We need a small pick and place slide for our automatic assembly machines, about 150 a year. It takes a tool round a rectangle: out 20 mm, forward, back in, then home. The forward stroke must reach 45 mm and be settable down to 15 mm. All a station can offer is one push-pull rod with a 5/16 inch pin. It runs parallel to the long stroke, moves at up to 0.3 m/s and has 80 mm of travel. There's no power or signal wiring at the station. The tool itself is about 100 g on a 1/4 inch shank and works against 30 N. With that load the rod shouldn't need more than 150 N when everything is well oiled, or 400 N when someone has let it run lean.

It bolts by its base to an upright plate, tool pointing down. The plate has four 10-32 holes on 63.5 x 41.3 mm. Some stations use a side bracket instead, with two 1/4-20 screws 38.1 mm apart and 5.6 mm above the base. Everything that moves has to stay inside 265 mm along the long stroke, 155 mm along the short one and 55 mm off the plate. Keep it under 1.5 kg, because some of the brackets are light.

It runs indoors, all shift, and an operator can top up oil but won't be adjusting anything delicate. Strokes get set with ordinary hand tools. I'd like to build it for around 500 dollars, so be careful with anything that needs its own tooling. How you make it and who supplies what is up to you.

---

**One rod, two strokes in order**

The rod gives one motion and the tool needs two, always in the same order. On the push, the tool goes out and then forward. On the pull, it comes in and then goes home. The 30 N can act against either stroke. Each time the long stroke is picked up, the moving parts also start with a jolt. I estimate 580 N at the rod, on lean ways at 350 mm/s, and size the linkage for that. The figure still has to be tested.

I choose a main slide that carries a bell crank and a cross slide. The rod pulls one arm of the crank and the other arm moves the cross slide. A friction brake holds the main slide until the cross slide reaches its stop, and then the whole slide moves.

A grooved path plate would also give the order, but it fixes one rectangle and the long stroke must be settable. A ball detent at each end has the same fault, since it would have to move with the stops. Friction holds anywhere.

**Crank arms and the space they take**

Both arms are 63.5 mm, so the rod uses about 20 mm for the cross stroke and 51 mm for the main stroke, 71 mm of its 80. An eye arm of twice the length would need about 91 mm.

The eye arm keeps the rod's line about 12 mm outside the oil cup's open lid. An 85 mm arm would flatten the crank's arc, but the swept width would grow from 138 to 160 mm, over the limit.

**A thin strip for the main slide**

The main slide is a ground strip, 156.6 x 31.4 x 4.2 mm, in 16MnCr5 with a hardened case. It runs in a channel in the body under two hardened keepers. A 12 mm thick slide standing above the body would add 156.6 x 31.4 x 7.8 mm of steel, 0.30 kg. That takes the 1.3 kg unit to 1.6 kg.

The rod pulls 63.5 mm off the slide's axis, so the side walls carry a couple over the body's 76.2 mm. A 101.6 mm body would ease that, but the sweep would grow from 241 to 266 mm.

A gib in one wall, set by two cone-point screws, takes up side play. Running clearance is 0.03 mm.

**How hard the brake presses**

A bronze plug presses up on the slide, and the slide on its keepers, so friction acts on two faces. The spring has 2.5 mm wire, a 10.2 mm mean diameter and three active coils. Its rate is 81,500 x 2.5⁴ / (8 x 10.2³ x 3) = 125 N/mm. Squeezed from 19.1 to 16 mm, it gives 388 N.

At a friction of 0.10 the slide holds 2 x 0.10 x 388 = 78 N. The cross stroke asks for 30 N plus roughly 10 N of linkage friction. Flooded with oil (0.08), with the spring 10% weak and the plug worn by 0.5 mm, it still holds 47 N against about 38 N.

The price is rod force. The walls add friction in proportion to the pull, and the tool's 30 N acts up to 67 mm off axis:

- Oiled, at 0.10: (77.6 + 30 + 5.3) / (1 - 0.2 x 63.5/76.2) = 135 N.
- Lean, at 0.23: (178 + 30 + 12) / (1 - 0.46 x 63.5/76.2) = 357 N.

A spring 10% strong raises them to (85.4 + 30 + 5.3) / 0.833 = 145 N and (196 + 30 + 12) / 0.617 = 386 N. Coiled 19.5 mm long, such a spring would ask 158 and 427 N, past both limits. So each spring must be checked to within 10% of 388 N at 16 mm.

The brake screw tightens on a shoulder, so nobody can set the drag wrongly.

**Cross slide below the strip**

The cross slide is a 12.5 mm square bar, notched from below to a 6.2 mm web. The web runs in a channel in the head, under the strip's nose and a matching cap. Each laps the bar by 1.85 mm. Laid on top of the strip, the bar would lift the linkage by 16.7 mm, and the height from 45.6 to 62 mm.

The notch straddles the head and its ends serve as stops. It is 62.8 mm long. The head takes 38.1 mm and two hardened buttons 2 mm, which leaves 22.7 mm. A set screw trims this to 20 mm.

**Pivot, fork and drive pin**

The crank turns on a sintered bronze bush over a hardened 7.87 mm journal. The two arms' forces combine to 580 x √2 = 820 N. Over the 5.45 mm between the bush's chamfers that is 19 MPa.

A square block slides in the fork and turns on the drive pin, so the crank's arc loads flat faces instead of a line. The pin is 4.52 mm across and the force acts 5.2 mm above its support: 580 x 5.2 / 9.07 mm³ = 330 MPa. It has no shoulder in that length. Fatigue at the pin's press fit and wear in the bush have still to be worked out.

**Setting the strokes**

A 1/4-20 screw behind the body stops the forward stroke, and another in the head stops the return. With the stop block in the slide's rear row of holes, the stroke runs from about 34 to 57 mm. A second row, 22.2 mm further forward, gives about 12 to 35 mm. The block's screws face the plate, so the unit may have to come off to change rows.

**Making 150 a year**

A forging die at an assumed 6,000 dollars would add 40 dollars to each of a year's units. So the crank is laser-cut plate, as are the keepers, gib and cap. The body, head, both slides, stop block, carrier and fork block are milled from bar. The drive pin, stud, spacer, washer, stop buttons, brake plug and brake screw are turned, and the spring is coiled from music wire. The body, head and crank are prehardened 42CrMo4, so they need no full quench that could distort them. The guide faces are ground, which calls for wheel reliefs at the foot of each guide wall.

Bush, wick, oil cup, pipe plug, dowels, nuts and all the other screws are bought. One length of 4-40 screw fits both head and stop block.

**Oil, assembly and service**

There are no cables or hoses. The oil cup feeds a felt wick in a bore that breaks into the way, and the wick wipes oil on the slide. It feeds by gravity with the cup on top.

The cross slide is built up first, then laid in the head under its cap. Stud, spacer, head, stop block and crank go on the bare strip. The strip drops into the body and one keeper is screwed down. The gib is set while it can be seen, and the second keeper closes it in. Plug, spring and brake screw follow from the base. Replacing the plug means unbolting the unit.

**Check against the brief**

The machine's guard is still missing, and the model below doesn't have it. Its distance from the moving parts has to be worked out, and how its interlock stops the rod with no wiring at the station. Release waits for the guard, for an answer on the jolt, and for the sums, tests and quote still open below.

- Short stroke 20 mm: met, 20.1 mm.
- Long stroke 45 mm, settable to 15 mm: met, set at 50.8 mm, down to about 12 mm.
- Rod travel 80 mm: met, about 71 mm at these settings. Can your rod stop or yield there, with travel left?
- Space 265 x 155 x 55 mm: met, 241 x 138 x 45.6 mm swept, without your tool, which may reach 16 mm past the drawn pin.
- Mass 1.5 kg: met, 1.3 kg.
- Strokes in the right order against 30 N: to be tested. At its weakest the brake holds 47 N against about 38 N.
- No wiring, strokes set with hand tools: met, with hex keys, and a spanner for the jam nut in the rear row.
- Plate, side bracket, rod pin and tool shank: met, with holes on 63.5 x 41.3 mm, 1/4-20 threads 38.1 mm apart and 5.6 mm up, an 8 mm eye for the 7.94 mm pin and a 6.37 mm socket for the 6.35 mm shank.
- Rod force 150 and 400 N at a 30 N load: not met at the pick-up. The 580 N jolt passes both limits: can your rod give that for an instant, or must it slow there? For the rest of the stroke I calculate 135 and 357 N, or 145 and 386 N with a spring 10% strong, still to be tested.
- 0.3 m/s, all shift: to be tested, for the jolt, the blows on the hard stops and plug wear at 3.4 MPa.
- 500 dollars: not costed, and to be quoted before release. Plate and bar parts without dies, and the shared screw, serve it.

Weak spots still open: side friction grows with the pull, and at a friction of 0.6 the slide would lock, so the cup must be kept filled. The cross slide has no gib and is oiled by hand, so its wear must be tested too. Fingers could be caught there or between cup and rod, so the machine needs an interlocked guard that stops the rod before a hand gets in, at the cost of a halt for each oiling. With the stop block in its forward row there is no room for a spanner on the jam nut, and the screw's locking patch has to hold it, which a run against the stop must prove.

design.py (build123d, millimetres) builds the pieces and their assembly, and ends with product, the parts list, where each made piece names the folder of its shop programs. Its other words: bodies: what moves as one, the first standing still; joins: how the copies of a body hold; joints: a tree, each at 0 in the pose drawn; holds_by: the pair that keeps a setting, or hand, or load; stops: copies that meet at the end of a range; loops: pins that close a linkage; order: each copy with the way it comes from, and how far; show: about six seconds of the product at work; stands: false if it is held, hung or bolted down; mounted: what a wall, door or bench holds; comes_out: pulls right out; part_of: the larger machine; yearly: how many are made in a year; spec: the ratings, loads, sizes and flows of such a product; tools: tool points with their payload; tolerances: datums, sizes and fits that matter, by piece. Part 1 of 2:

FILE: design.py
"""Rectangular tucker: one push-pull input on a bell crank moves a tool round a rectangle.

A push on the eye finds the main slide held by its brake, so the crank turns and sends the cross slide out to its stop; then the main slide
goes forward. A pull withdraws the cross slide, then brings the main slide home. Against 30 N at the tool the rod needs 135 N on well oiled
ways (friction 0.10) and 357 N on lean ones (0.23). In service the base is bolted to an upright plate, oil cup on top and tool pointing down.
"""
import math
from collections import namedtuple

from build123d import *


INCH = 25.4
PLAY = 0.03  # running clearance of the ground guides and journals
PRESS = 0.02  # interference of press fits
MOUTH = 0.3  # chamfer at holes, shaft ends and edges
DRILL_POINT = 118
UP = (Align.CENTER, Align.CENTER, Align.MIN)
DOWN = (Align.CENTER, Align.CENTER, Align.MAX)

# Unified and pipe threads (ASME B1.1, B1.20.1): major diameter, pitch, tap drill
Thread = namedtuple("Thread", "name d pitch core")
NO_4 = Thread("4-40", 2.845, INCH / 40, 2.3)
NO_5 = Thread("5-40", 3.175, INCH / 40, 2.6)
NO_6 = Thread("6-32", 3.505, INCH / 32, 2.75)
NO_10 = Thread("10-32", 4.826, INCH / 32, 4.1)
QUARTER = Thread("1/4-20", 6.35, INCH / 20, 5.1)
DRAG_THREAD = Thread("11/16-24", 17.463, INCH / 24, 16.5)
PIPE = Thread("1/8-27 NPT", 10.24, INCH / 27, 9)  # cut with a taper tap; drawn without its 1:16 taper, and drilled 9 for 11/32
M3 = Thread("M3", 3, 0.5, 2.5)
CLEAR_4, CLEAR_6, CLEAR_QUARTER, CLEAR_M3 = 3.2, 3.8, 6.6, 3.4  # clearance holes
SINK_4_D, SINK_6_D, SINK_DEPTH = 4.9, 6.2, 3.8  # counterbores for their heads
BLOCK_SCREW_L, CARRIER_SCREW_L = INCH / 2, 5 / 16 * INCH

# Main slide; its origin is the pivot's axis, on the underside
SLIDE_W, SLIDE_T = 31.4, 4.2
NOSE, TAIL = 59.1, 97.5  # pivot to the front and the rear end
ROW_IN = 3 / 16 * INCH  # a row of fixing holes, from the face of its block
ROW_SCREW_Y, ROW_DOWEL_Y = INCH / 2, 9 / 32 * INCH
TAIL_ROW = TAIL - ROW_IN
SPARE_ROW = TAIL_ROW - 7 / 8 * INCH  # second place of the stop block, for a short stroke
DOWEL_D, DOWEL_L = 3.18, 3 / 8 * INCH  # 1/8 inch, ASME B18.8.2
DOWEL_TIGHT, DOWEL_SNUG, DOWEL_SLIP = 3.165, 3.19, 3.205  # holes in the blocks, in the slide's nose, and in its rows for the stop block
DOWEL_FLOAT = 0.3  # one hole of each row is this much longer across the slide, so the two pitches needn't agree
LABEL_L, LABEL_W, LABEL_T, LABEL_X = 2 * INCH, 3 / 4 * INCH, 0.2, 43.2

# Body
BODY_L, BODY_W, BODY_H = 3 * INCH, 2 * INCH, INCH
SLIDE_Z = BODY_H - SLIDE_T  # the drag plug holds the slide up against the keepers
WAY_Z = SLIDE_Z - PLAY
WAY_Y = (SLIDE_W + PLAY) / 2  # both walls are ground: the rod's moment bears on their ends, a body's length apart
RELIEF_W, RELIEF_DEPTH = 2.5, 0.4  # wheel relief at the foot of a ground wall
BOLT_Y = 13 / 16 * INCH
MOUNT_X, MOUNT_D, MOUNT_SINK_D = 5 / 4 * INCH, 5.2, 8.2  # for No. 10 socket screws
MOUNT_SINK_DEPTH = INCH / 4
KEEPER_SCREW_X = 7 / 8 * INCH
SIDE_X, SIDE_Z, SIDE_MOUTH = 3 / 4 * INCH, 7 / 32 * INCH, 0.6  # side mounting holes, 1/4-20
PORT_Z = 3 / 4 * INCH  # oil ports, 1/8 NPT, one in each side; their tap drill goes right through and breaks into the way
KEEPER_TAP_DEPTH, SIDE_TAP_DEPTH = 6, 9.5
PORT_TAP_DEPTH = 13.8  # the tap's tip, when the thread is to gauge
WICK_L, WICK_Y = 11 / 8 * INCH, -1.9  # felt in that bore: it holds the oil, and wipes it on the slide

# Keepers
KEEPER_T, KEEPER_CORNER, KEEPER_IN_CORNER = INCH / 8, 1.3, 0.5
KEEPER_IN, KEEPER_OUT = BOLT_Y - INCH / 2, BODY_W / 2 - 0.1 - BOLT_Y  # edges, from the line of holes
FLAT_HEAD_D, FLAT_HEAD_ANGLE, FLAT_HEAD_SUNK = 2.24 * M3.d, 90, 0.2  # ISO 10642
FLAT_SCREW_L = 8

# Gib, set flush with the ends of its wall; it drops in beside the slide, and the ends of its pocket key it
GIB_L, GIB_H, GIB_T = 52.7, 4.3, 1.6
GIB_SCREW_X, GIB_Z, GIB_SCREW_L = 11 / 16 * INCH, 23, 9 / 16 * INCH
GIB_SEAT_D, GIB_HOLE_D = 2.2, 1.2  # conical seat for the screw's point
POCKET_L, POCKET_Y, POCKET_Z = GIB_L + 0.3, WAY_Y + GIB_T + 0.25, GIB_Z - GIB_H / 2
POCKET_CORNER_D = 2.4  # reliefs for the gib's corners

# Drag brake under the slide: a spring presses a bronze plug on the slide, and the slide on its keepers, so that the slide stands while the cross
# slide works against its load. Its screw is tightened on a shoulder and needs no setting in service.
DRAG_X, DRAG_BORE = 13 / 16 * INCH, 13.5
DRAG_SEAT_Z, DRAG_TAP_DEPTH = 12.5, 10.8  # the shoulder, and the thread below it
DRAG_PLUG_D, DRAG_PLUG_H, DRAG_FACE_D, DRAG_SPIGOT_D, DRAG_SPIGOT_H = DRAG_BORE - 0.05, 3, 12, 7.3, 2.5
SPRING_OD, SPRING_WIRE, SPRING_COILS, SPRING_FREE = INCH / 2, 2.5, 3, 19.1
DRAG_SCREW_L, DRAG_THREAD_L, DRAG_NOSE_D, DRAG_FLOOR, DRAG_KEY = 12.3, 9, 16, 2, INCH / 4  # a cup round the spring
DRAG_SCREW_Z, PLUG_Z = DRAG_SEAT_Z - DRAG_SCREW_L, SLIDE_Z - DRAG_PLUG_H
SPRING_FITTED = PLUG_Z - DRAG_SCREW_Z - DRAG_FLOOR

# Hardened stop buttons
BUTTON_D, BUTTON_H, BUTTON_HOLE, BUTTON_SHANK_L, BUTTON_HOLE_DEPTH = 4.5, 1, INCH / 8, 4.5, 6.5
REAM_SHORT = 1  # a reamer stops this far above the drill's cone

# Stop block under the slide's tail
BLOCK_L, BLOCK_H = 3 / 8 * INCH, INCH / 2
STOP_DOWN = 7  # with the block in its second place the jam nut's corners pass under the slide, and the screw's patch locks it
STOP_Z = SLIDE_Z - STOP_DOWN
STOP_SCREW_OUT = 13
STOP_SCREW_L = INCH
JAM_NUT_AF, JAM_NUT_H, JAM_NUT_BACK = 7 / 16 * INCH, 5 / 32 * INCH, 6.3  # the nut is run back for setting
DOWEL_IN_SLIDE = 3.6
DOWEL_HOLE_DEPTH = 8

# Bell crank and its pivot
ARM = 5 / 2 * INCH  # pivot to drive pin, and pivot to eye
FORK_ARM_L, EYE_ARM_L = 70, 71
HUB_D, CRANK_T = 3 / 4 * INCH, 4.6  # ground from 3/16 inch plate
EYE_END_W, FORK_END_W = INCH / 2, 15
EYE_D = 8  # a running fit on the 5/16 inch pin of the rod that drives it
CROTCH_R, TIP_R, FORK_TIP_R = 11, 1.6, 0.8
FORK_W, FORK_ROOT = 9 / 32 * INCH, 9 / 4 * INCH  # the slot, and the centre of its round end
BUSH_ID, BUSH_OD, BUSH_L, BUSH_PRESS = 5 / 16 * INCH, 7 / 16 * INCH, INCH / 4, 0.04  # stock bush, flush with the crank's underside
BUSH_CLOSE = 0.035  # its bore closes so much as it is pressed in
JOURNAL_D = BUSH_ID - BUSH_CLOSE - PLAY
SPACER_H, WASHER_H = 4.5, 4.5
WASHER_BORE, END_FLOAT = 5.1, 0.08
RECESS_D, RECESS_DEPTH = 12, 2  # in the washer, for the bush's free end
JOURNAL_L, JOURNAL_ROOT_R = CRANK_T + END_FLOAT + RECESS_DEPTH, 0.3  # the bush's chamfer clears the root, so the crank lies on the shoulder
STUD_HOLE, STUD_HEAD_D, STUD_HEAD_H, STUD_FLATS = 5, 8, 1.2, 6.2
STUD_SLOT_L, STUD_SLOT_W, STUD_SLOT_DEPTH = 11.5, INCH / 4, 1.4  # holds the stud's flats against the lock nut
STUD_SEAT_D = STUD_HOLE + PRESS  # pressed into the slide and the spacer's flange, so that the reversing load can't shift the spacer
STUD_SEAT_L, STUD_LEAD_L = 6.5, 0.5  # the seat ends below the journal, which must not swell
STUD_BODY_L, STUD_L = 12.5, 23  # from under the head
LOCK_NUT_AF, LOCK_NUT_HEX_H, LOCK_NUT_H, LOCK_NUT_CROWN_D = 3 / 8 * INCH, 3.2, INCH / 4, 6.8

# Head and its cap
HEAD_L, HEAD_W, HEAD_H = 5 / 4 * INCH, 3 / 2 * INCH, 5 / 8 * INCH
HEAD_ROW = HEAD_L / 2 - ROW_IN
NOSE_ROW = HEAD_ROW - ARM
HEAD_SINK_DEPTH = SINK_DEPTH + HEAD_H - BLOCK_H  # one length of screw serves both blocks
HOME_DOWN = 11.6  # the home stop screw is set, and jammed by a second one, through the hole in the front face
HOME_Z = SLIDE_Z - HOME_DOWN
HOME_CLEAR_L, HOME_SCREW_L, HOME_LOCK_L = 5 / 16 * INCH, 3 / 4 * INCH, INCH / 4
HOME_SCREW_OUT = 3.7  # set for a stroke of 2 inches
CAP_L = HEAD_L / 2 - (ARM - NOSE)  # the cap laps the bar as far as the slide's nose does

# Cross slide; its origin is the drive pin's axis, on the top face
BAR, WEB_T = 12.5, 6.2
NOTCH_L, TOOL_LUG_L, EYE_LUG_L = 62.8, 22.2, 14.3
NOTCH_R, NOTCH_RELIEF_W = 0.03 * INCH, INCH / 8  # wheel reliefs, round so that they don't crack in the quench
TOOL_END, EYE_END = NOTCH_L / 2 + TOOL_LUG_L, NOTCH_L / 2 + EYE_LUG_L
CHANNEL_W, CHANNEL_DEPTH = BAR + PLAY, WEB_T + PLAY
TOOL_PIN_D = INCH / 4
SOCKET_D = TOOL_PIN_D + 0.02  # reamed oversize, for a 1/4 inch tool shank
SOCKET_DEPTH = 18.5
TOOL_HOLES = [TOOL_END - 4.6, TOOL_END - 4.6 - 3 / 8 * INCH]
OFFSET = 2.9  # the three holes of the eye end pass each other, with even walls between and beside them
EYE_TOP_HOLE, EYE_SIDE_HOLE = EYE_END - 9.3, EYE_END - 3.7
LUG_SCREW_DOWN = BAR / 2 + OFFSET
CROSS_SCREW_OUT, TOOL_PIN_OUT = 5.3, 4.8
CROSS_SCREW_L = 7 / 16 * INCH  # two in line: the inner one is the stop, the outer one jams it
TOOL_PIN_L, TOOL_SCREW_L = 7 / 8 * INCH, INCH / 8

# Pin carrier, drive pin and fork block
CARRIER_W, CARRIER_L, CARRIER_H, CARRIER_SCREW_Y = 5 / 16 * INCH, 31.2, 6.1, INCH / 2
CARRIER_MOUTH = 0.55
FORK_BLOCK, FORK_BLOCK_H = FORK_W - PLAY, 7.7
PIN_HEAD_D, PIN_HEAD_H, PIN_CROWN = 5.3, 2.1, 0.9
PIN_SEAT, PIN_HOLE = 4.5, INCH / 8  # its holes in the carrier and in the bar
PIN_D = PIN_SEAT + PRESS  # no shoulder where it bends: the main slide is picked up with a jolt twice a cycle
PIN_BORE = PIN_D + PLAY
PIN_JOURNAL_L, PIN_SEAT_L = FORK_BLOCK_H + 0.25, CARRIER_H  # pressed until its step lands on the bar, which leaves the block its float
PIN_LEAD, PIN_LEAD_L, PIN_HOLE_MOUTH = 0.15, 0.5, 0.15  # slim chamfers leave the step a land to bear on
PIN_SHANK_L = CARRIER_H + 3  # its end dowels the carrier to the bar

# Fittings, 1/8 NPT
FITTING_AF = 7 / 16 * INCH
FITTING_IN = 6  # hand tight and two turns, on sealant
PLUG_THREAD_L, PLUG_HEX_H = FITTING_IN + 5.4, 4.4
CUP_THREAD_L, CUP_HEX_H, CUP_D, CUP_H, CUP_BORE, CUP_OUTLET = FITTING_IN + 2.4, 5, 10.2, 11.2, 8.6, 4.1
LID_D, LID_T, LID_SKIRT, LID_BLEND_R, EAR_T = 12.4, 0.5, 1.7, 3, 0.6
HINGE_X, HINGE_DOWN, HINGE_W, HINGE_R, HINGE_PIN_D = 7.3, 1.5, 7, 1.9, 1.6
CUP_HEX_TURN = 30
GIB_NUT_AF, GIB_NUT_H = 5 / 16 * INCH, 7 / 64 * INCH

PIVOT_X, CROSS_Y = -41.3, 1.3
HEAD_X = PIVOT_X - ARM
BAR_Z = SLIDE_Z - PLAY
CRANK_Z = BODY_H + SPACER_H
CRANK_TURN = -math.degrees(math.atan(CROSS_Y / ARM))

STOP_SCREW_X = PIVOT_X + TAIL + STOP_SCREW_OUT
FORWARD = STOP_SCREW_X - STOP_SCREW_L - (BODY_L / 2 + BUTTON_H)
HOME_SCREW_X = HEAD_X + HEAD_L / 2 + HOME_SCREW_OUT - HOME_SCREW_L
BACK = -(BODY_L / 2 + BUTTON_H) - (HOME_SCREW_X + HOME_SCREW_L)
CROSS_LOCK_Y = CROSS_Y - EYE_END - CROSS_SCREW_OUT
CROSS_SCREW_Y = CROSS_LOCK_Y + CROSS_SCREW_L
EXTEND = -(HEAD_W / 2 + BUTTON_H) - (CROSS_SCREW_Y + CROSS_SCREW_L)
RETRACT = CROSS_Y + NOTCH_L / 2 - (HEAD_W / 2 + BUTTON_H)
CRANK_EXTEND = -math.degrees(math.atan((CROSS_Y + EXTEND) / ARM)) - CRANK_TURN
CRANK_RETRACT = -math.degrees(math.atan((CROSS_Y - RETRACT) / ARM)) - CRANK_TURN
NUT_HOME, NUT_OFF = 360 * JAM_NUT_BACK / QUARTER.pitch, 360 * (JAM_NUT_BACK - STOP_SCREW_OUT) / QUARTER.pitch


def pair(x, y):
    return [(x, -y), (x, y)]


def four(x, y):
    return pair(-x, y) + pair(x, y)


def drill_depth(thread, depth):
    """A blind thread is drilled three pitches deeper."""
    return depth + 3 * thread.pitch


def point_length(d):
    return d / 2 / math.tan(math.radians(DRILL_POINT / 2))


def facing(way, points):
    """Places for holes that open toward way."""
    return Locations(*[Plane(origin=p, z_dir=way).location for p in points])


def chamfered_hole(d, depth, mouth=MOUTH):
    Cylinder(d / 2, depth, align=DOWN, mode=Mode.SUBTRACT)
    Cone(d / 2, d / 2 + mouth, mouth, align=DOWN, mode=Mode.SUBTRACT)


def drilled_hole(d, depth):
    Cylinder(d / 2, depth, align=DOWN, mode=Mode.SUBTRACT)
    with Locations((0, 0, -depth)):
        Cone(0, d / 2, point_length(d), align=DOWN, mode=Mode.SUBTRACT)


def blind_thread(thread, depth, mouth=MOUTH):
    chamfered_hole(thread.d, depth, mouth)
    drilled_hole(thread.core, drill_depth(thread, depth))


def pilot(d):
    """The drill that goes before a reamer."""
    return round(d - 0.2, 1)


def blind_seat(d, depth):
    chamfered_hole(d, depth - REAM_SHORT)
    drilled_hole(pilot(d), depth)


def turned(points):
    """A half section (radius, height), to revolve about Z."""
    with BuildSketch(Plane.XZ) as section:
        Polygon(*points, align=None)
    return section.sketch


def hexagon(across_flats, z=0, turn=0):
    with BuildSketch(Plane.XY.offset(z)) as outline:
        RegularPolygon(across_flats / 2, 6, major_radius=False, rotation=turn)
    return outline.sketch


def make_body():
    top, side, end = BODY_H, BODY_W / 2, BODY_L / 2
    with BuildPart() as body:
        Box(BODY_L, BODY_W, BODY_H, align=UP)
        chamfer(body.edges().filter_by(Axis.Z), MOUTH)
        with BuildSketch(Plane.XY.offset(WAY_Z)):  # the way
            Rectangle(BODY_L, 2 * WAY_Y)
        extrude(amount=top - WAY_Z, mode=Mode.SUBTRACT)
        with Locations(*[(x, y, WAY_Z) for x, y in pair(0, WAY_Y - RELIEF_W / 2)]):
            Box(BODY_L, RELIEF_W, RELIEF_DEPTH, align=DOWN, mode=Mode.SUBTRACT)
        with BuildSketch(Plane.XY.offset(POCKET_Z)):  # gib pocket
            with Locations((0, POCKET_Y)):
                Rectangle(POCKET_L, RELIEF_W, align=(Align.CENTER, Align.MAX))
                with Locations(*[(way * (POCKET_L - POCKET_CORNER_D) / 2, 0) for way in (-1, 1)]):
                    Circle(POCKET_CORNER_D / 2)
        extrude(amount=top - POCKET_Z, mode=Mode.SUBTRACT)
        with Locations(*[(x, y, top) for x, y in four(MOUNT_X, BOLT_Y)]):
            CounterBoreHole(MOUNT_D / 2, MOUNT_SINK_D / 2, MOUNT_SINK_DEPTH)
        with Locations(*[(x, y, top) for x, y in four(KEEPER_SCREW_X, BOLT_Y)]):
            blind_thread(M3, KEEPER_TAP_DEPTH)
        for way in (-1, 1):  # an oil port in each side
            with facing((0, way, 0), [(0, way * side, PORT_Z)]):
                chamfered_hole(PIPE.d, PORT_TAP_DEPTH)
        with facing((0, 1, 0), [(0, 0, PORT_Z)]):
            Hole(PIPE.core / 2)
        with facing((0, 1, 0), [(x, side, GIB_Z) for x in (-GIB_SCREW_X, GIB_SCREW_X)]):
            Cylinder(NO_5.d / 2, side - POCKET_Y, align=DOWN, mode=Mode.SUBTRACT)
        with facing((0, 1, 0), [(x, side, SIDE_Z) for x in (-SIDE_X, SIDE_X)]):
            blind_thread(QUARTER, SIDE_TAP_DEPTH, SIDE_MOUTH)
        with facing((0, 0, -1), [(DRAG_X, 0, 0)]):
            chamfered_hole(DRAG_THREAD.d, DRAG_TAP_DEPTH)
            Cylinder(DRAG_THREAD.core / 2, DRAG_SEAT_Z, align=DOWN, mode=Mode.SUBTRACT)
            Cylinder(DRAG_BORE / 2, WAY_Z, align=DOWN, mode=Mode.SUBTRACT)
        for way, z in ((1, STOP_Z), (-1, HOME_Z)):  # a stop button in each end
            with facing((way, 0, 0), [(way * end, 0, z)]):
                blind_seat(BUTTON_HOLE, BUTTON_HOLE_DEPTH)
    return body.part


def make_keeper():
    with BuildPart() as keeper:
        with BuildSketch() as plan:
            with Locations((0, (KEEPER_OUT - KEEPER_IN) / 2)):
                Rectangle(BODY_L, KEEPER_IN + KEEPER_OUT)
            chamfer(plan.vertices().group_by(Axis.Y)[-1], KEEPER_CORNER)
            chamfer(plan.vertices().group_by(Axis.Y)[0], KEEPER_IN_CORNER)
        extrude(amount=KEEPER_T)
        with Locations((0, 0, KEEPER_T)):
            with Locations((-MOUNT_X, 0), (MOUNT_X, 0)):
                Hole(MOUNT_SINK_D / 2)
            with Locations((-KEEPER_SCREW_X, 0), (KEEPER_SCREW_X, 0)):
                CounterSinkHole(CLEAR_M3 / 2, FLAT_HEAD_D / 2 + FLAT_HEAD_SUNK, counter_sink_angle=FLAT_HEAD_ANGLE)
    return keeper.part


def make_gib():
    with BuildPart() as gib:
        Box(GIB_L, GIB_H, GIB_T, align=UP)
        with Locations((-GIB_SCREW_X, 0, GIB_T), (GIB_SCREW_X, 0, GIB_T)):
            CounterSinkHole(GIB_HOLE_D / 2, GIB_SEAT_D / 2, counter_sink_angle=90)
    return gib.part


def make_main_slide():
    with BuildPart() as slide:
        with Locations(((TAIL - NOSE) / 2, 0)):
            Box(NOSE + TAIL, SLIDE_W, SLIDE_T, align=UP)
        chamfer(slide.edges().filter_by(Axis.X), MOUTH)
        for row, fit in ((NOSE_ROW, DOWEL_SNUG), (SPARE_ROW, DOWEL_SLIP), (TAIL_ROW, DOWEL_SLIP)):
            with Locations(*[(x, y, SLIDE_T) for x, y in pair(row, ROW_SCREW_Y)]):
                chamfered_hole(NO_4.d, SLIDE_T)
            with facing((0, 0, -1), pair(row, ROW_DOWEL_Y)):
                chamfered_hole(fit, SLIDE_T)
            with BuildSketch():
                with Locations((row, ROW_DOWEL_Y)):
                    SlotCenterToCenter(DOWEL_FLOAT, fit, rotation=90)
            extrude(amount=SLIDE_T, mode=Mode.SUBTRACT)
        with BuildSketch():
            SlotOverall(STUD_SLOT_L, STUD_SLOT_W, rotation=90)
        extrude(amount=STUD_SLOT_DEPTH, mode=Mode.SUBTRACT)
        with facing((0, 0, -1), [(0, 0, 0)]):
            drilled_hole(STUD_HOLE + 2 * MOUTH, STUD_SLOT_DEPTH)  # the drill's point chamfers the hole
            Hole(STUD_HOLE / 2)
    return slide.part


def make_label():
    with BuildPart() as label:
        Box(LABEL_L, LABEL_W, LABEL_T, align=UP)
    return label.part


def make_stop_block():
    with BuildPart() as block:
        Box(BLOCK_L, SLIDE_W, BLOCK_H, align=DOWN)
        chamfer(block.edges().filter_by(Axis.Z), MOUTH)
        with facing((0, 0, -1), [(x, y, -BLOCK_H) for x, y in pair(0, ROW_SCREW_Y)]):
            CounterBoreHole(CLEAR_4 / 2, SINK_4_D / 2, SINK_DEPTH)
        with Locations(*pair(0, ROW_DOWEL_Y)):
            blind_seat(DOWEL_TIGHT, DOWEL_HOLE_DEPTH)
        with facing((1, 0, 0), [(BLOCK_L / 2, 0, -STOP_DOWN)]):
            chamfered_hole(QUARTER.d, BLOCK_L)
    return block.part


def make_head():
    with BuildPart() as head:
        Box(HEAD_L, HEAD_W, HEAD_H, align=DOWN)
        chamfer(head.edges().filter_by(Axis.Z), MOUTH)
        Box(CHANNEL_W, HEAD_W, CHANNEL_DEPTH, align=DOWN, mode=Mode.SUBTRACT)
        with Locations(*[(way * (CHANNEL_W - RELIEF_W) / 2, 0, -CHANNEL_DEPTH) for way in (-1, 1)]):
            Box(RELIEF_W, HEAD_W, RELIEF_DEPTH, align=DOWN, mode=Mode.SUBTRACT)
        chamfer(head.edges().filter_by(Axis.Y).group_by(Axis.Z)[-1].filter_by_position(Axis.X, -BAR, BAR), MOUTH)
        with facing((0, 0, -1), [(x, y, -HEAD_H) for x, y in four(HEAD_ROW, ROW_SCREW_Y)]):
            CounterBoreHole(CLEAR_4 / 2, SINK_4_D / 2, HEAD_SINK_DEPTH)
        with Locations(*pair(HEAD_ROW, ROW_DOWEL_Y)):
            blind_seat(DOWEL_TIGHT, DOWEL_HOLE_DEPTH)
        with facing((-1, 0, 0), [(-HEAD_L / 2, 0, -HOME_DOWN)]):
            chamfered_hole(CLEAR_QUARTER, HOME_CLEAR_L)
            Hole(QUARTER.d / 2)
        for way in (-1, 1):
            with facing((0, way, 0), [(way * OFFSET, way * HEAD_W / 2, -PLAY - LUG_SCREW_DOWN)]):
                blind_seat(BUTTON_HOLE, BUTTON_HOLE_DEPTH)
    return head.part


def make_head_cap():
    with BuildPart() as cap:
        with Locations((CAP_L / 2 - ROW_IN, 0)):
            Box(CAP_L, HEAD_W, SLIDE_T, align=UP)
        with Locations(*[(x, y, SLIDE_T) for x, y in pair(0, ROW_SCREW_Y)]):
            chamfered_hole(NO_4.d, SLIDE_T)
    return cap.part


def make_cross_slide():
    with BuildPart() as bar:
        with Locations((0, (TOOL_END - EYE_END) / 2)):
            Box(BAR, TOOL_END + EYE_END, BAR, align=DOWN)
        chamfer(bar.edges().filter_by(Axis.Y, reverse=True), MOUTH)
        with BuildSketch(Plane.YZ):  # the notch rides over the head; its ends are the stops
            with Locations((0, -WEB_T)):
                Rectangle(NOTCH_L, BAR, align=(Align.CENTER, Align.MAX))
            with Locations(*[(way * (NOTCH_L - NOTCH_RELIEF_W) / 2, RELIEF_DEPTH - WEB_T) for way in (-1, 1)]):
                RectangleRounded(NOTCH_RELIEF_W, BAR, NOTCH_R, align=(Align.CENTER, Align.MAX))
        extrude(amount=BAR, both=True, mode=Mode.SUBTRACT)
        with facing((0, 0, -1), [(x, y, -WEB_T) for x, y in pair(0, CARRIER_SCREW_Y)]):
            CounterBoreHole(CLEAR_6 / 2, SINK_6_D / 2, SINK_DEPTH)
        chamfered_hole(PIN_HOLE, WEB_T, PIN_HOLE_MOUTH)
        with facing((0, 1, 0), [(0, TOOL_END, -BAR / 2)]):
            blind_seat(SOCKET_D, SOCKET_DEPTH)
        with Locations(*[(0, y) for y in TOOL_HOLES], (OFFSET, -EYE_TOP_HOLE)):
            Hole(NO_10.d / 2)
        with facing((1, 0, 0), [*[(0, y, -BAR / 2) for y in TOOL_HOLES], (0, -EYE_SIDE_HOLE, OFFSET - BAR / 2)]):
            Hole(NO_10.d / 2)
        with facing((0, -1, 0), [(-OFFSET, -EYE_END, -LUG_SCREW_DOWN)]):
            Cylinder(NO_10.d / 2, EYE_LUG_L, align=DOWN, mode=Mode.SUBTRACT)
    return bar.part


def make_pin_carrier():
    with BuildPart() as carrier:
        Box(CARRIER_W, CARRIER_L, CARRIER_H, align=UP)
        with Locations((0, 0, CARRIER_H)):
            chamfered_hole(PIN_SEAT, CARRIER_H)
            with Locations(*pair(0, CARRIER_SCREW_Y)):
                chamfered_hole(NO_6.d, CARRIER_H, CARRIER_MOUTH)
    return carrier.part


def make_fork_block():
    with BuildPart() as block:
        Box(FORK_BLOCK, FORK_BLOCK, FORK_BLOCK_H, align=UP)
        chamfer(block.edges().filter_by(Axis.Z, reverse=True), MOUTH)
        for way, z in ((1, FORK_BLOCK_H), (-1, 0)):
            with facing((0, 0, way), [(0, 0, z)]):
                chamfered_hole(PIN_BORE, FORK_BLOCK_H, MOUTH / 2)
    return block.part


def make_drive_pin():
    end, shank, head = (PIN_HOLE - PLAY) / 2, PIN_D / 2, PIN_HEAD_D / 2
    top = PIN_JOURNAL_L + PIN_HEAD_H
    with BuildPart() as pin:
        revolve(turned([(0, -PIN_SHANK_L), (end - MOUTH, -PIN_SHANK_L), (end, MOUTH - PIN_SHANK_L), (end, -PIN_SEAT_L), (shank - PIN_LEAD, -PIN_SEAT_L),
                        (shank, PIN_LEAD_L - PIN_SEAT_L), (shank, PIN_JOURNAL_L), (head, PIN_JOURNAL_L), (head, top), (0, top)]), Axis.Z)
        fillet(pin.edges().filter_by(GeomType.CIRCLE).sort_by(Axis.Z)[-1], PIN_CROWN)
    return pin.part


def arm_flank(length, end_w):
    """An arm's edge runs from its end to touch the hub circle: its half width at the pivot, and its taper."""
    lean = math.pi / 2 - math.atan2(end_w / 2, length) - math.acos(HUB_D / 2 / math.hypot(length, end_w / 2))
    return HUB_D / 2 / math.cos(lean), math.tan(lean)


def crank_corners():
    """The crank's outline, anticlockwise: x, y and radius of each corner."""
    (fork, fork_taper), (eye, eye_taper) = arm_flank(FORK_ARM_L, FORK_END_W), arm_flank(EYE_ARM_L, EYE_END_W)
    k = 1 - fork_taper * eye_taper
    heel = ((eye + eye_taper * fork) / k, (fork + fork_taper * eye) / k)
    crotch = ((eye_taper * fork - eye) / k, (fork_taper * eye - fork) / k)
    return [(*heel, HUB_D / 2), (-FORK_ARM_L, FORK_END_W / 2, TIP_R), (-FORK_ARM_L, -FORK_END_W / 2, TIP_R), (*crotch, CROTCH_R),
            (-EYE_END_W / 2, -EYE_ARM_L, TIP_R), (EYE_END_W / 2, -EYE_ARM_L, TIP_R)]


def make_bell_crank():
    corners = crank_corners()
    with BuildPart() as crank:
        with BuildSketch() as plan:
            Polygon(*[(x, y) for x, y, _ in corners], align=None)
            for x, y, radius in corners:
                fillet(plan.vertices().sort_by_distance((x, y))[0], radius)
            SlotCenterPoint((-FORK_ARM_L, 0), (-FORK_ROOT, 0), FORK_W, mode=Mode.SUBTRACT)
            fillet(plan.vertices().sort_by_distance((-FORK_ARM_L, 0))[:2], FORK_TIP_R)
        extrude(amount=CRANK_T)
        chamfer(crank.edges().group_by(Axis.Z)[-1], MOUTH)
        with Locations((0, 0, CRANK_T)):
            chamfered_hole(BUSH_OD, CRANK_T)
            with Locations((0, -ARM)):
                chamfered_hole(EYE_D, CRANK_T)
    return crank.part


def make_pivot_stud():
    head, seat, thread = STUD_HEAD_D / 2, STUD_SEAT_D / 2, NO_10.d / 2
    with BuildPart() as stud:
        revolve(turned([(0, -STUD_HEAD_H), (head, -STUD_HEAD_H), (head, 0), (seat, 0), (seat, STUD_SEAT_L),
                        (thread, STUD_SEAT_L + STUD_LEAD_L), (thread, STUD_L), (0, STUD_L)]), Axis.Z)
        chamfer(stud.edges().filter_by(GeomType.CIRCLE).sort_by(Axis.Z)[-1], 2 * MOUTH)
        with Locations(*[(way * (STUD_FLATS + head) / 2, 0) for way in (-1, 1)]):
            Box(head, STUD_HEAD_D, STUD_HEAD_H, align=DOWN, mode=Mode.SUBTRACT)
    return stud.part


def make_pivot_spacer():
    """The spacer carries the crank's journal; it is pressed on the stud, and the nut clamps it to the slide."""
    with BuildPart() as spacer:
        Cylinder(HUB_D / 2, SPACER_H, align=UP)
        Cylinder(JOURNAL_D / 2, SPACER_H + JOURNAL_L, align=UP)
        rims = spacer.edges().filter_by(GeomType.CIRCLE)
        chamfer(rims.group_by(SortBy.RADIUS)[-1] + rims.group_by(Axis.Z)[-1], MOUTH)
        fillet(spacer.edges().filter_by_position(Axis.Z, SPACER_H - 0.1, SPACER_H + 0.1).sort_by(SortBy.RADIUS)[0], JOURNAL_ROOT_R)
        with facing((0, 0, -1), [(0, 0, 0)]):
            chamfered_hole(STUD_HOLE, SPACER_H + JOURNAL_L)
    return spacer.part


def make_pivot_washer():
    with BuildPart() as washer:
        Cylinder(HUB_D / 2, WASHER_H, align=UP)
        chamfer(washer.edges().filter_by(GeomType.CIRCLE), MOUTH)
        with facing((0, 0, -1), [(0, 0, 0)]):
            CounterBoreHole(WASHER_BORE / 2, RECESS_D / 2, RECESS_DEPTH)
    return washer.part


def make_stop_button():
    with BuildPart() as button:
        Cylinder(BUTTON_D / 2, BUTTON_H, align=UP)
        Cylinder((BUTTON_HOLE + PRESS) / 2, BUTTON_SHANK_L, align=DOWN)
        chamfer(button.edges().filter_by(GeomType.CIRCLE).sort_by(Axis.Z)[0], MOUTH)
    return button.part


def make_drag_plug():
    with BuildPart() as plug:
        Cylinder(DRAG_PLUG_D / 2, DRAG_PLUG_H, align=UP)
        Cylinder(DRAG_SPIGOT_D / 2, DRAG_SPIGOT_H, align=DOWN)
        rims = plug.edges().filter_by(GeomType.CIRCLE).sort_by(Axis.Z)
        chamfer(rims[0], MOUTH)
        chamfer(plug.edges().sort_by(Axis.Z)[-1], (DRAG_PLUG_D - DRAG_FACE_D) / 2)
    return plug.part


def make_drag_spring():
    with BuildPart() as spring:
        Cylinder(SPRING_OD / 2, SPRING_FITTED, align=UP)
        Hole(SPRING_OD / 2 - SPRING_WIRE)
    return spring.part


def make_drag_screw():
    thread, nose = DRAG_THREAD.d / 2, DRAG_NOSE_D / 2
    lead = thread - nose
    with BuildPart() as screw:
        revolve(turned([(0, 0), (nose, 0), (thread, lead), (thread, DRAG_THREAD_L - lead), (nose, DRAG_THREAD_L),
                        (nose, DRAG_SCREW_L - MOUTH), (nose - MOUTH, DRAG_SCREW_L), (0, DRAG_SCREW_L)]), Axis.Z)
        with Locations((0, 0, DRAG_SCREW_L)):
            Hole(DRAG_BORE / 2, DRAG_SCREW_L - DRAG_FLOOR)
        extrude(hexagon(DRAG_KEY), amount=DRAG_FLOOR, mode=Mode.SUBTRACT)
    return screw.part


# Bought parts

def chamfered_hexagon(across_flats, height, turn=0):
    flat, corner = across_flats / 2 - 0.1, across_flats * 0.6
    drop = (corner - flat) * math.tan(math.radians(30))
    extrude(hexagon(across_flats, turn=turn), amount=height)
    revolve(turned([(0, 0), (flat, 0), (corner, drop), (corner, height - drop), (flat, height), (0, height)]), Axis.Z, mode=Mode.INTERSECT)


def make_cap_screw(thread, length, head_d, key):
    """Socket head cap screw, ASME B18.3."""
    head_h = thread.d
    with BuildPart() as screw:
        Cylinder(head_d / 2, head_h, align=UP)
        Cylinder(thread.d / 2, length, align=DOWN)
        rims = screw.edges().filter_by(GeomType.CIRCLE).sort_by(Axis.Z)
        chamfer([rims[0], rims[-1]], MOUTH)
        extrude(hexagon(key, head_h), amount=-0.6 * head_h, mode=Mode.SUBTRACT)
    return screw.part


def make_flat_screw(key=2):
    """Countersunk socket screw, ISO 10642."""
    head, shank = FLAT_HEAD_D / 2, M3.d / 2
    with BuildPart() as screw:
        revolve(turned([(0, 0), (head, 0), (shank, shank - head), (shank, MOUTH - FLAT_SCREW_L), (shank - MOUTH, -FLAT_SCREW_L), (0, -FLAT_SCREW_L)]), Axis.Z)
        extrude(hexagon(key), amount=-1.5, mode=Mode.SUBTRACT)
    return screw.part


def make_set_screw(thread, length, key, point=None):
    """Socket set screw, ASME B18.3; point: the length of its 90 degree cone."""
    r, lead = thread.d / 2, thread.pitch / 2
    point = point or lead
    with BuildPart() as screw:
        revolve(turned([(0, 0), (r - lead, 0), (r, -lead), (r, point - length), (r - point, -length), (0, -length)]), Axis.Z)
        extrude(hexagon(key), amount=-min(key, length / 2), mode=Mode.SUBTRACT)
    return screw.part


def make_nut(thread, across_flats, height):
    with BuildPart() as nut:
        chamfered_hexagon(across_flats, height)
        Hole(thread.d / 2)
    return nut.part


def make_lock_nut(slit=0.4):
    """All-metal lock nut with a slitted crown."""
    with BuildPart() as nut:
        chamfered_hexagon(LOCK_NUT_AF, LOCK_NUT_HEX_H)
        Cylinder(LOCK_NUT_CROWN_D / 2, LOCK_NUT_H, align=UP)
        chamfer(nut.edges().group_by(Axis.Z)[-1], 0.5)
        Hole(NO_10.d / 2)
        with BuildSketch(Plane.XY.offset(LOCK_NUT_H)):
            for turn in (0, 60, 120):
                Rectangle(LOCK_NUT_AF, slit, rotation=turn)
        extrude(amount=LOCK_NUT_HEX_H + slit - LOCK_NUT_H, mode=Mode.SUBTRACT)
    return nut.part


def make_dowel(d, length):
    with BuildPart() as dowel:
        Cylinder(d / 2, length, align=UP)
        chamfer(dowel.edges().filter_by(GeomType.CIRCLE), d / 10)
    return dowel.part


def make_bush():
    with BuildPart() as bush:
        Cylinder((BUSH_OD + BUSH_PRESS) / 2, BUSH_L, align=UP)
        Hole(BUSH_ID / 2)
        chamfer(bush.edges().filter_by(GeomType.CIRCLE), 0.45)
    return bush.part


def make_oil_wick():
    """Felt cord as its bore and the slide squeeze it."""
    with BuildPart() as wick:
        Cylinder(PIPE.core / 2, WICK_L, rotation=(90, 0, 0))
        with Locations((0, -WICK_Y, SLIDE_Z - PORT_Z)):
            Box(PIPE.d, 2 * WAY_Y, SLIDE_T, align=UP, mode=Mode.SUBTRACT)
    return wick.part


def make_pipe_plug():
    with BuildPart() as plug:
        chamfered_hexagon(FITTING_AF, PLUG_HEX_H)
        Cylinder(PIPE.d / 2, PLUG_THREAD_L, align=DOWN)
        chamfer(plug.edges().sort_by(Axis.Z)[0], 0.5)
    return plug.part


def hinge_cheek(y, x0):
    """A cheek of the oil cup's hinge, on a plane across the hinge pin."""
    with BuildSketch(Plane.XZ.offset(-y)) as cheek:
        with Locations((x0, CUP_H - HINGE_DOWN)):
            Rectangle(HINGE_X + HINGE_R - x0, 2 * HINGE_R, align=(Align.MIN, Align.CENTER))
        fillet(cheek.vertices().group_by(Axis.Y)[0], HINGE_R / 2)
    return cheek.sketch


def make_oil_cup():
    knuckle_w, axis = HINGE_W - 2 * EAR_T - 0.2, CUP_H - HINGE_DOWN
    with BuildPart() as cup:
        chamfered_hexagon(FITTING_AF, CUP_HEX_H, CUP_HEX_TURN)
        Cylinder(PIPE.d / 2, CUP_THREAD_L, align=DOWN)
        Cylinder(CUP_D / 2, CUP_H, align=UP)
        with Locations((HINGE_X / 2, 0, axis - HINGE_R / 2)):  # hinge bracket
            Box(HINGE_X, knuckle_w, HINGE_R / 2)
        with Locations(Location((HINGE_X, 0, axis), (90, 0, 0))):  # the spring's coil, the pin and its heads
            Cylinder(0.7 * HINGE_R, knuckle_w)
            Cylinder(HINGE_PIN_D / 2, HINGE_W + 1)
            with Locations((0, 0, HINGE_W / 2 + 0.45), (0, 0, -HINGE_W / 2 - 0.45)):
                Cylinder(0.75 * HINGE_PIN_D, 0.7)
        heads = cup.faces().filter_by(Axis.Y).filter_by_position(Axis.X, HINGE_X - 1, HINGE_X + 1).sort_by(Axis.Y)
        fillet(heads[0].edges() + heads[-1].edges(), 0.6)
        with Locations((0, 0, CUP_H)):
            CounterBoreHole(CUP_OUTLET / 2, CUP_BORE / 2, CUP_H - 1)
    return cup.part


def make_oil_cup_lid():
    top = CUP_H + LID_T
    with BuildPart() as lid:
        with Locations((0, 0, top)):
            Cylinder(LID_D / 2, LID_T + LID_SKIRT, align=DOWN)
            fillet(lid.edges().sort_by(Axis.Z)[-1], LID_T)
        with BuildSketch(Plane.XY.offset(top)) as plan:  # the hinge's tab, blended into the top
            Circle(LID_D / 2 - LID_T)
            Rectangle(HINGE_X + HINGE_R, HINGE_W, align=(Align.MIN, Align.CENTER))
            fillet(plan.vertices().filter_by_position(Axis.X, 1, LID_D / 2), LID_BLEND_R)
        extrude(amount=-LID_T)
        for y in (HINGE_W / 2, EAR_T - HINGE_W / 2):
            extrude(hinge_cheek(y, CUP_D / 2), amount=EAR_T)
        with Locations((0, 0, CUP_H)):
            Cylinder(LID_D / 2 - EAR_T, 2 * HINGE_R, align=DOWN, mode=Mode.SUBTRACT)
            with Locations((LID_D / 2, 0)):
                Box(LID_D, HINGE_W - 2 * EAR_T, 2 * HINGE_R, align=DOWN, mode=Mode.SUBTRACT)
        with Locations(Location((HINGE_X, 0, CUP_H - HINGE_DOWN), (90, 0, 0))):
            Hole(HINGE_PIN_D / 2 + 0.05)
    return lid.part


def toward(way, at, turn=0):
    """Places a piece with its Z along way."""
    return Plane(origin=at, x_dir=(0, 1, 0) if way[0] else (1, 0, 0), z_dir=way).location * Rot(0, 0, turn)

X, Y, Z = (1, 0, 0), (0, 1, 0), (0, 0, 1)
NX, NY, NZ = (-1, 0, 0), (0, -1, 0), (0, 0, -1)
TAIL_X = PIVOT_X + TAIL_ROW
CARRIER_TOP = BAR_Z + CARRIER_H
WASHER_Z = CRANK_Z + CRANK_T + END_FLOAT
GIB_TIP_D = 0.6  # the flat on the screw's cone
GIB_POINT = (NO_5.d - GIB_TIP_D) / 2
GIB_SCREW_Y = WAY_Y + GIB_T - (GIB_SEAT_D - GIB_TIP_D) / 2 + GIB_SCREW_L
CUP_Y = -BODY_W / 2 + FITTING_IN - CUP_THREAD_L
JAM_NUT_X = PIVOT_X + TAIL + JAM_NUT_BACK
TOOL_TIP = (HEAD_X, CROSS_Y + TOOL_END + TOOL_PIN_OUT, BAR_Z - BAR / 2)

if __name__ == "__main__":
    keeper, button, flat_screw = make_keeper(), make_stop_button(), make_flat_screw()
    block_screw, carrier_screw = make_cap_screw(NO_4, BLOCK_SCREW_L, 4.65, 3 / 32 * INCH), make_cap_screw(NO_6, CARRIER_SCREW_L, 5.74, 7 / 64 * INCH)
    gib_screw, gib_nut = make_set_screw(NO_5, GIB_SCREW_L, INCH / 16, GIB_POINT), make_nut(NO_5, GIB_NUT_AF, GIB_NUT_H)
    dowel, cross_screw = make_dowel(DOWEL_D, DOWEL_L), make_set_screw(NO_10, CROSS_SCREW_L, 3 / 32 * INCH)
    assembly = Compound(children=[
        Location((0, 0, 0)) * make_body(),  # Body-1
        Location((0, BOLT_Y, BODY_H)) * keeper,  # Keeper-1
        Location((0, -BOLT_Y, BODY_H), (0, 0, 180)) * keeper,  # Keeper-2
        *[Location((x, y, BODY_H + KEEPER_T - FLAT_HEAD_SUNK)) * flat_screw for x, y in four(KEEPER_SCREW_X, BOLT_Y)],  # Keeper screw
        toward(Y, (0, WAY_Y, GIB_Z)) * make_gib(),  # Gib-1
        *[toward(Y, (x, GIB_SCREW_Y, GIB_Z)) * gib_screw for x in (-GIB_SCREW_X, GIB_SCREW_X)],  # Gib screw
        *[toward(Y, (x, BODY_W / 2, GIB_Z), 30) * gib_nut for x in (-GIB_SCREW_X, GIB_SCREW_X)],  # Gib nut
        Location((DRAG_X, 0, PLUG_Z)) * make_drag_plug(),  # Drag plug-1
        Location((DRAG_X, 0, PLUG_Z - SPRING_FITTED)) * make_drag_spring(),  # Drag spring-1
        Location((DRAG_X, 0, DRAG_SCREW_Z)) * make_drag_screw(),  # Drag screw-1
        Location((0, WICK_Y, PORT_Z)) * make_oil_wick(),  # Oil wick-1
        toward(Y, (0, BODY_W / 2 - FITTING_IN + PLUG_THREAD_L, PORT_Z)) * make_pipe_plug(),  # Pipe plug-1
        toward(NY, (0, CUP_Y, PORT_Z)) * make_oil_cup(),  # Oil cup-1
        toward(NY, (0, CUP_Y, PORT_Z)) * make_oil_cup_lid(),  # Oil cup lid-1
        toward(X, (BODY_L / 2, 0, STOP_Z)) * button,  # Stop button-1
        Location((PIVOT_X, 0, SLIDE_Z)) * make_main_slide(),  # Main slide-1
        Location((PIVOT_X + LABEL_X, 0, BODY_H)) * make_label(),  # Label-1
        Location((TAIL_X, 0, SLIDE_Z)) * make_stop_block(),  # Stop block-1
        toward(X, (STOP_SCREW_X, 0, STOP_Z)) * make_set_screw(QUARTER, STOP_SCREW_L, INCH / 8),  # Main stop screw-1
        toward(X, (JAM_NUT_X, 0, STOP_Z)) * make_nut(QUARTER, JAM_NUT_AF, JAM_NUT_H),  # Jam nut-1
        Location((HEAD_X, 0, SLIDE_Z)) * make_head(),  # Head-1
        Location((HEAD_X - HEAD_ROW, 0, SLIDE_Z)) * make_head_cap(),  # Head cap-1
        *[toward(NZ, (HEAD_X + x, y, SLIDE_Z - HEAD_H + HEAD_SINK_DEPTH)) * block_screw for x, y in four(HEAD_ROW, ROW_SCREW_Y)],  # Block screw
        *[toward(NZ, (x, y, SLIDE_Z - BLOCK_H + SINK_DEPTH)) * block_screw for x, y in pair(TAIL_X, ROW_SCREW_Y)],  # Block screw
        *[Location((x, y, SLIDE_Z + DOWEL_IN_SLIDE - DOWEL_L)) * dowel for row in (HEAD_X + HEAD_ROW, TAIL_X) for x, y in pair(row, ROW_DOWEL_Y)],  # Dowel
        toward(NY, (HEAD_X - OFFSET, -HEAD_W / 2, BAR_Z - LUG_SCREW_DOWN)) * button,  # Stop button-2
        toward(Y, (HEAD_X + OFFSET, HEAD_W / 2, BAR_Z - LUG_SCREW_DOWN)) * button,  # Stop button-3
        toward(NX, (-BODY_L / 2, 0, HOME_Z)) * button,  # Stop button-4
        toward(NX, (HOME_SCREW_X, 0, HOME_Z)) * make_set_screw(QUARTER, HOME_SCREW_L, INCH / 8),  # Home stop screw-1
        toward(NX, (HOME_SCREW_X - HOME_LOCK_L, 0, HOME_Z)) * make_set_screw(QUARTER, HOME_LOCK_L, INCH / 8),  # Home lock screw-1
        Location((HEAD_X, CROSS_Y, BAR_Z)) * make_cross_slide(),  # Cross slide-1
        toward(NY, (HEAD_X - OFFSET, CROSS_SCREW_Y, BAR_Z - LUG_SCREW_DOWN)) * cross_screw,  # Cross stop screw-1
        toward(NY, (HEAD_X - OFFSET, CROSS_LOCK_Y, BAR_Z - LUG_SCREW_DOWN)) * cross_screw,  # Cross stop screw-2
        toward(NY, TOOL_TIP) * make_dowel(TOOL_PIN_D, TOOL_PIN_L),  # Tool pin-1
        Location((HEAD_X, CROSS_Y + TOOL_HOLES[1], TOOL_TIP[2] + TOOL_PIN_D / 2 + TOOL_SCREW_L)) * make_set_screw(NO_10, TOOL_SCREW_L, 3 / 32 * INCH),  # Tool set screw-1
        Location((HEAD_X, CROSS_Y, BAR_Z)) * make_pin_carrier(),  # Pin carrier-1
        *[toward(NZ, (x, CROSS_Y + y, BAR_Z - WEB_T + SINK_DEPTH)) * carrier_screw for x, y in pair(HEAD_X, CARRIER_SCREW_Y)],  # Carrier screw
        Location((HEAD_X, CROSS_Y, CARRIER_TOP)) * make_drive_pin(),  # Drive pin-1
        Location((HEAD_X, CROSS_Y, CARRIER_TOP), (0, 0, CRANK_TURN)) * make_fork_block(),  # Fork block-1
        Location((PIVOT_X, 0, SLIDE_Z + STUD_SLOT_DEPTH)) * make_pivot_stud(),  # Pivot stud-1
        Location((PIVOT_X, 0, BODY_H)) * make_pivot_spacer(),  # Pivot spacer-1
        Location((PIVOT_X, 0, CRANK_Z), (0, 0, CRANK_TURN)) * make_bell_crank(),  # Bell crank-1
        Location((PIVOT_X, 0, CRANK_Z)) * make_bush(),  # Pivot bush-1
        Location((PIVOT_X, 0, WASHER_Z)) * make_pivot_washer(),  # Pivot washer-1
        Location((PIVOT_X, 0, WASHER_Z + WASHER_H)) * make_lock_nut(),  # Pivot lock nut-1
    ])


def outside(thread, z0, z1):
    return [{"male": True, "d": thread.d, "pitch": thread.pitch, "from": [0, 0, z0], "to": [0, 0, z1]}]


def inside(thread, z0, z1):
    return [{"male": False, "d": thread.d, "pitch": thread.pitch, "from": [0, 0, z0], "to": [0, 0, z1]}]


def made(folder, material, finish):
    return {"folder": folder, "material": material, "finish": finish}


def bought(name, finish, threads=(), material="steel", **more):
    return {"bought": name, "finish": finish, "material": material, **({"threads": threads} if threads else {}), **more}


def copies(name, *numbers):
    return [f"{name}-{n}" for n in numbers]


def put(names, way, travel):
    return {"put": names if isinstance(names, list) else [names], "from": way, "travel": travel}


CASE_STEEL, TOOL_STEEL, ALLOY_STEEL, BRONZE = "case-hardening steel 16MnCr5", "tool steel O1", "alloy steel 42CrMo4", "phosphor bronze"
OIL_CUP = "oil cup with spring-hinged lid, 1/8 NPT, thread sealant"
FORK_WAY = [-math.cos(math.radians(CRANK_TURN)), -math.sin(math.radians(CRANK_TURN)), 0]

product = {
    "name": "Rectangular tucker, two-axis pick and place slide",
    "yearly": 150,
    "part_of": "automatic assembly machine",
    "stands": False,
    "mounted": ["Body-1"],
    "pieces": {
        "Body": {**made("body", ALLOY_STEEL, "dark grey steel"),
                 "threads": [{"male": False, "d": DRAG_THREAD.d, "pitch": DRAG_THREAD.pitch, "from": [DRAG_X, 0, 0], "to": [DRAG_X, 0, DRAG_TAP_DEPTH]}]},
        "Keeper": made("keeper", TOOL_STEEL, "steel"),
        "Gib": made("gib", TOOL_STEEL, "steel"),
        "Main slide": made("main_slide", CASE_STEEL, "steel"),
        "Label": made("label", "PET", "#e4e4d4 plastic"),
        "Stop block": {**made("stop_block", "steel C45", "blackened steel"),
                       "threads": [{"male": False, "d": QUARTER.d, "pitch": QUARTER.pitch, "from": [-BLOCK_L / 2, 0, -STOP_DOWN], "to": [BLOCK_L / 2, 0, -STOP_DOWN]}]},
        "Head": made("head", ALLOY_STEEL, "dark grey steel"),
        "Head cap": made("head_cap", ALLOY_STEEL, "steel"),
        "Cross slide": made("cross_slide", CASE_STEEL, "steel"),
        "Pin carrier": made("pin_carrier", ALLOY_STEEL, "steel"),
        "Fork block": made("fork_block", TOOL_STEEL, "blackened steel"),
        "Drive pin": made("drive_pin", TOOL_STEEL, "steel"),
        "Bell crank": made("bell_crank", ALLOY_STEEL, "#1c2628 paint"),
        "Pivot stud": {**made("pivot_stud", ALLOY_STEEL, "blackened steel"), "threads": outside(NO_10, STUD_BODY_L, STUD_L)},
        "Pivot spacer": made("pivot_spacer", TOOL_STEEL, "blackened steel"),
        "Pivot washer": made("pivot_washer", BRONZE, "#6e6140 bronze"),
        "Stop button": made("stop_button", TOOL_STEEL, "blackened steel"),
        "Drag plug": made("drag_plug", BRONZE, "bronze"),
        "Drag spring": made("drag_spring", "spring steel", "steel"),
        "Drag screw": {**made("drag_screw", "steel C45", "blackened steel"), "threads": outside(DRAG_THREAD, 0, DRAG_THREAD_L)},
        "Keeper screw": bought("countersunk socket screw ISO 10642 M3 x 8, thread lock", "blackened steel", outside(M3, (M3.d - FLAT_HEAD_D) / 2, -FLAT_SCREW_L)),
        "Block screw": bought("socket head cap screw 4-40 x 1/2, thread lock", "blackened steel", outside(NO_4, 0, -BLOCK_SCREW_L)),
        "Carrier screw": bought("socket head cap screw 6-32 x 5/16, thread lock", "blackened steel", outside(NO_6, 0, -CARRIER_SCREW_L)),
        "Gib screw": bought("socket set screw 5-40 x 9/16, cone point", "blackened steel", outside(NO_5, 0, GIB_POINT - GIB_SCREW_L)),
        "Gib nut": bought("hex nut 5-40", "zinc steel", inside(NO_5, 0, GIB_NUT_H)),
        "Main stop screw": bought("socket set screw 1/4-20 x 1, flat point, thread lock patch", "blackened steel", outside(QUARTER, 0, -STOP_SCREW_L)),
        "Home stop screw": bought("socket set screw 1/4-20 x 3/4, flat point", "blackened steel", outside(QUARTER, 0, -HOME_SCREW_L)),
        "Home lock screw": bought("socket set screw 1/4-20 x 1/4, flat point", "blackened steel", outside(QUARTER, 0, -HOME_LOCK_L)),
        "Jam nut": bought("hex jam nut 1/4-20", "zinc steel", inside(QUARTER, 0, JAM_NUT_H)),
        "Cross stop screw": bought("socket set screw 10-32 x 7/16, flat point, thread lock patch", "blackened steel", outside(NO_10, 0, -CROSS_SCREW_L)),
        "Tool set screw": bought("socket set screw 10-32 x 1/8, flat point, thread lock", "blackened steel", outside(NO_10, 0, -TOOL_SCREW_L)),
        "Pivot lock nut": bought("all-metal lock nut 10-32, slitted crown", "zinc steel", inside(NO_10, 0, LOCK_NUT_H)),
        "Dowel": bought("hardened dowel pin 1/8 x 3/8", "blackened steel"),
        "Tool pin": bought("hardened dowel pin 1/4 x 7/8", "chrome"),
        "Pivot bush": bought("sintered bronze bush 5/16 x 7/16 x 1/4", "bronze", material="sintered bronze"),
        "Oil wick": bought("wool felt wick cord 3/8 x 1 3/8", "#d8d2c0 felt", material="felt"),
        "Pipe plug": bought("hex head pipe plug 1/8 NPT, thread sealant", "brass", outside(PIPE, 0, -PLUG_THREAD_L), "brass"),
        "Oil cup": bought(OIL_CUP, "nickel", outside(PIPE, 0, -CUP_THREAD_L)),
        "Oil cup lid": bought(OIL_CUP, "nickel"),
    },
    "bodies": {
        "frame": ["Body-1"],
        "main slide": ["Main slide-1", "Label-1", "Stop block-1", "Main stop screw-1", "Head-1", "Head cap-1", *copies("Block screw", 1, 2, 3, 4, 5, 6),
                       *copies("Dowel", 1, 2, 3, 4), *copies("Stop button", 2, 3), "Home stop screw-1", "Home lock screw-1",
                       "Pivot stud-1", "Pivot spacer-1", "Pivot washer-1", "Pivot lock nut-1"],
        "crank": ["Bell crank-1", "Pivot bush-1"],
        "cross slide": ["Cross slide-1", *copies("Cross stop screw", 1, 2), "Tool pin-1", "Tool set screw-1", "Pin carrier-1", *copies("Carrier screw", 1, 2), "Drive pin-1"],
        "fork block": ["Fork block-1"],
        "jam nut": ["Jam nut-1"],
        "oil cup lid": ["Oil cup lid-1"],
    },
    "joins": [
        ["Stop button-1", "Body-1", "press"], ["Stop button-2", "Head-1", "press"], ["Stop button-3", "Head-1", "press"], ["Stop button-4", "Body-1", "press"],
        ["Dowel-1", "Head-1", "press"], ["Dowel-2", "Head-1", "press"], ["Dowel-3", "Stop block-1", "press"], ["Dowel-4", "Stop block-1", "press"],
        ["Pivot bush-1", "Bell crank-1", "press"], ["Drive pin-1", "Pin carrier-1", "press"],
        ["Pivot stud-1", "Main slide-1", "press"], ["Pivot stud-1", "Pivot spacer-1", "press"],
        ["Label-1", "Main slide-1", "glue"],
    ],
    # There is no motor, cable or board: the host's rod on the crank's eye is the only input.
    "joints": [
        {"name": "main slide", "type": "slide", "on": "frame", "moves": "main slide", "at": [0, 0, SLIDE_Z + SLIDE_T / 2], "axis": X,
         "range": [-FORWARD, BACK], "holds_by": ["Drag plug-1", "Main slide-1"]},
        {"name": "crank", "type": "hinge", "on": "main slide", "moves": "crank", "at": [PIVOT_X, 0, CRANK_Z + CRANK_T / 2], "axis": Z,
         "range": [CRANK_EXTEND, CRANK_RETRACT]},
        {"name": "cross slide", "type": "slide", "on": "main slide", "moves": "cross slide", "at": [HEAD_X, 0, BAR_Z - WEB_T / 2], "axis": Y,
         "range": [-RETRACT, EXTEND]},
        {"name": "fork block", "type": "slide", "on": "crank", "moves": "fork block", "at": [HEAD_X, CROSS_Y, CRANK_Z + CRANK_T / 2], "axis": FORK_WAY},
        {"name": "jam nut", "type": "screw", "on": "main slide", "moves": "jam nut", "at": [JAM_NUT_X, 0, STOP_Z], "axis": NX,
         "pitch": QUARTER.pitch, "range": [NUT_OFF, NUT_HOME], "comes_out": True},
        {"name": "oil cup lid", "type": "hinge", "on": "frame", "moves": "oil cup lid", "at": [HINGE_X, CUP_Y - CUP_H + HINGE_DOWN, PORT_Z], "axis": Z,
         "range": [0, 90], "holds_by": ["Oil cup lid-1", "Oil cup-1"]},
    ],
    "loops": [{"between": ["fork block", "cross slide"], "at": [HEAD_X, CROSS_Y, CRANK_Z + CRANK_T / 2], "axis": Z}],
    "stops": [
        {"joint": "main slide", "at": -FORWARD, "between": ["Main stop screw-1", "Stop button-1"]},
        {"joint": "main slide", "at": BACK, "between": ["Home stop screw-1", "Stop button-4"]},
        {"joint": "cross slide", "at": EXTEND, "between": ["Cross stop screw-1", "Stop button-2"]},
        {"joint": "cross slide", "at": -RETRACT, "between": ["Cross slide-1", "Stop button-3"]},
        {"joint": "jam nut", "at": NUT_HOME, "between": ["Jam nut-1", "Stop block-1"]},
    ],
    "tools": [{"on": "Tool pin-1", "at": TOOL_TIP, "payload_kg": 0.1}],
    "order": [
        {"put": ["Body-1"]},
        put("Stop button-1", X, 10),
        put("Stop button-4", NX, 10),
        put("Oil wick-1", NY, 45),
        {"group": "cross slide", "steps": [
            {"put": ["Cross slide-1"]}, put("Pin carrier-1", Z, 10), put("Fork block-1", Z, 10), put("Drive pin-1", Z, 25), put(copies("Carrier screw", 1, 2), NZ, 20),
            put("Cross stop screw-1", NY, 20), put("Cross stop screw-2", NY, 10), put("Tool pin-1", Y, 25), put("Tool set screw-1", Z, 10)]},
        {"group": "head", "steps": [
            {"put": ["Head-1"]}, put("Stop button-2", NY, 10), put("Stop button-3", Y, 10), put(copies("Dowel", 1, 2), Z, 12),
            put("Home stop screw-1", NX, 40), put("Home lock screw-1", NX, 20),
            put("@cross slide", Z, 25), put("Head cap-1", Z, 25), put(copies("Block screw", 1, 2), NZ, 25)]},
        {"group": "stop block", "steps": [{"put": ["Stop block-1"]}, put(copies("Dowel", 3, 4), Z, 12), put("Main stop screw-1", X, 30), put("Jam nut-1", X, 12)]},
        {"group": "crank", "steps": [{"put": ["Bell crank-1"]}, put("Pivot bush-1", Z, 10)]},
        {"group": "main slide", "steps": [
            {"put": ["Main slide-1"]}, put("Pivot stud-1", NZ, 30), put("Pivot spacer-1", Z, 25),
            put("@head", NZ, 25), put(copies("Block screw", 3, 4), NZ, 25),
            put("@stop block", NZ, 12), put(copies("Block screw", 5, 6), NZ, 25),
            put("@crank", Z, 20), put("Pivot washer-1", Z, 15), put("Pivot lock nut-1", Z, 10)]},
        put("@main slide", Z, 35),
        {"put": ["Keeper-2"], "path": [[0, 0, 1], [15, 0, 0], [0, 0, 25]]},
        put(copies("Keeper screw", 1, 3), Z, 15),
        put("Gib-1", Z, 10),
        put(copies("Gib screw", 1, 2), Y, 18),
        put("Keeper-1", Z, 25),
        put(copies("Keeper screw", 2, 4), Z, 15),
        put(copies("Gib nut", 1, 2), Y, 10),
        put("Drag plug-1", NZ, 25),
        put("Drag spring-1", NZ, 20),
        put("Drag screw-1", NZ, 15),
        put("Pipe plug-1", Y, 10),
        put(["Oil cup-1", "Oil cup lid-1"], NY, 10),
        put("Label-1", Z, 25),
    ],
    "show": [
        {"move": {"jam nut": NUT_HOME}, "seconds": 0.5},
        {"move": {"cross slide": -RETRACT}, "seconds": 0.5},
        {"move": {"main slide": BACK}, "seconds": 1},
        {"move": {"cross slide": EXTEND}, "seconds": 0.6},
        {"move": {"main slide": -FORWARD}, "seconds": 1},
        {"move": {"cross slide": -RETRACT}, "seconds": 0.6},
        {"move": {"main slide": BACK}, "seconds": 1},
        {"move": {"cross slide": EXTEND}, "seconds": 0.6},
        {"move": {"main slide": -FORWARD}, "seconds": 1},
    ],
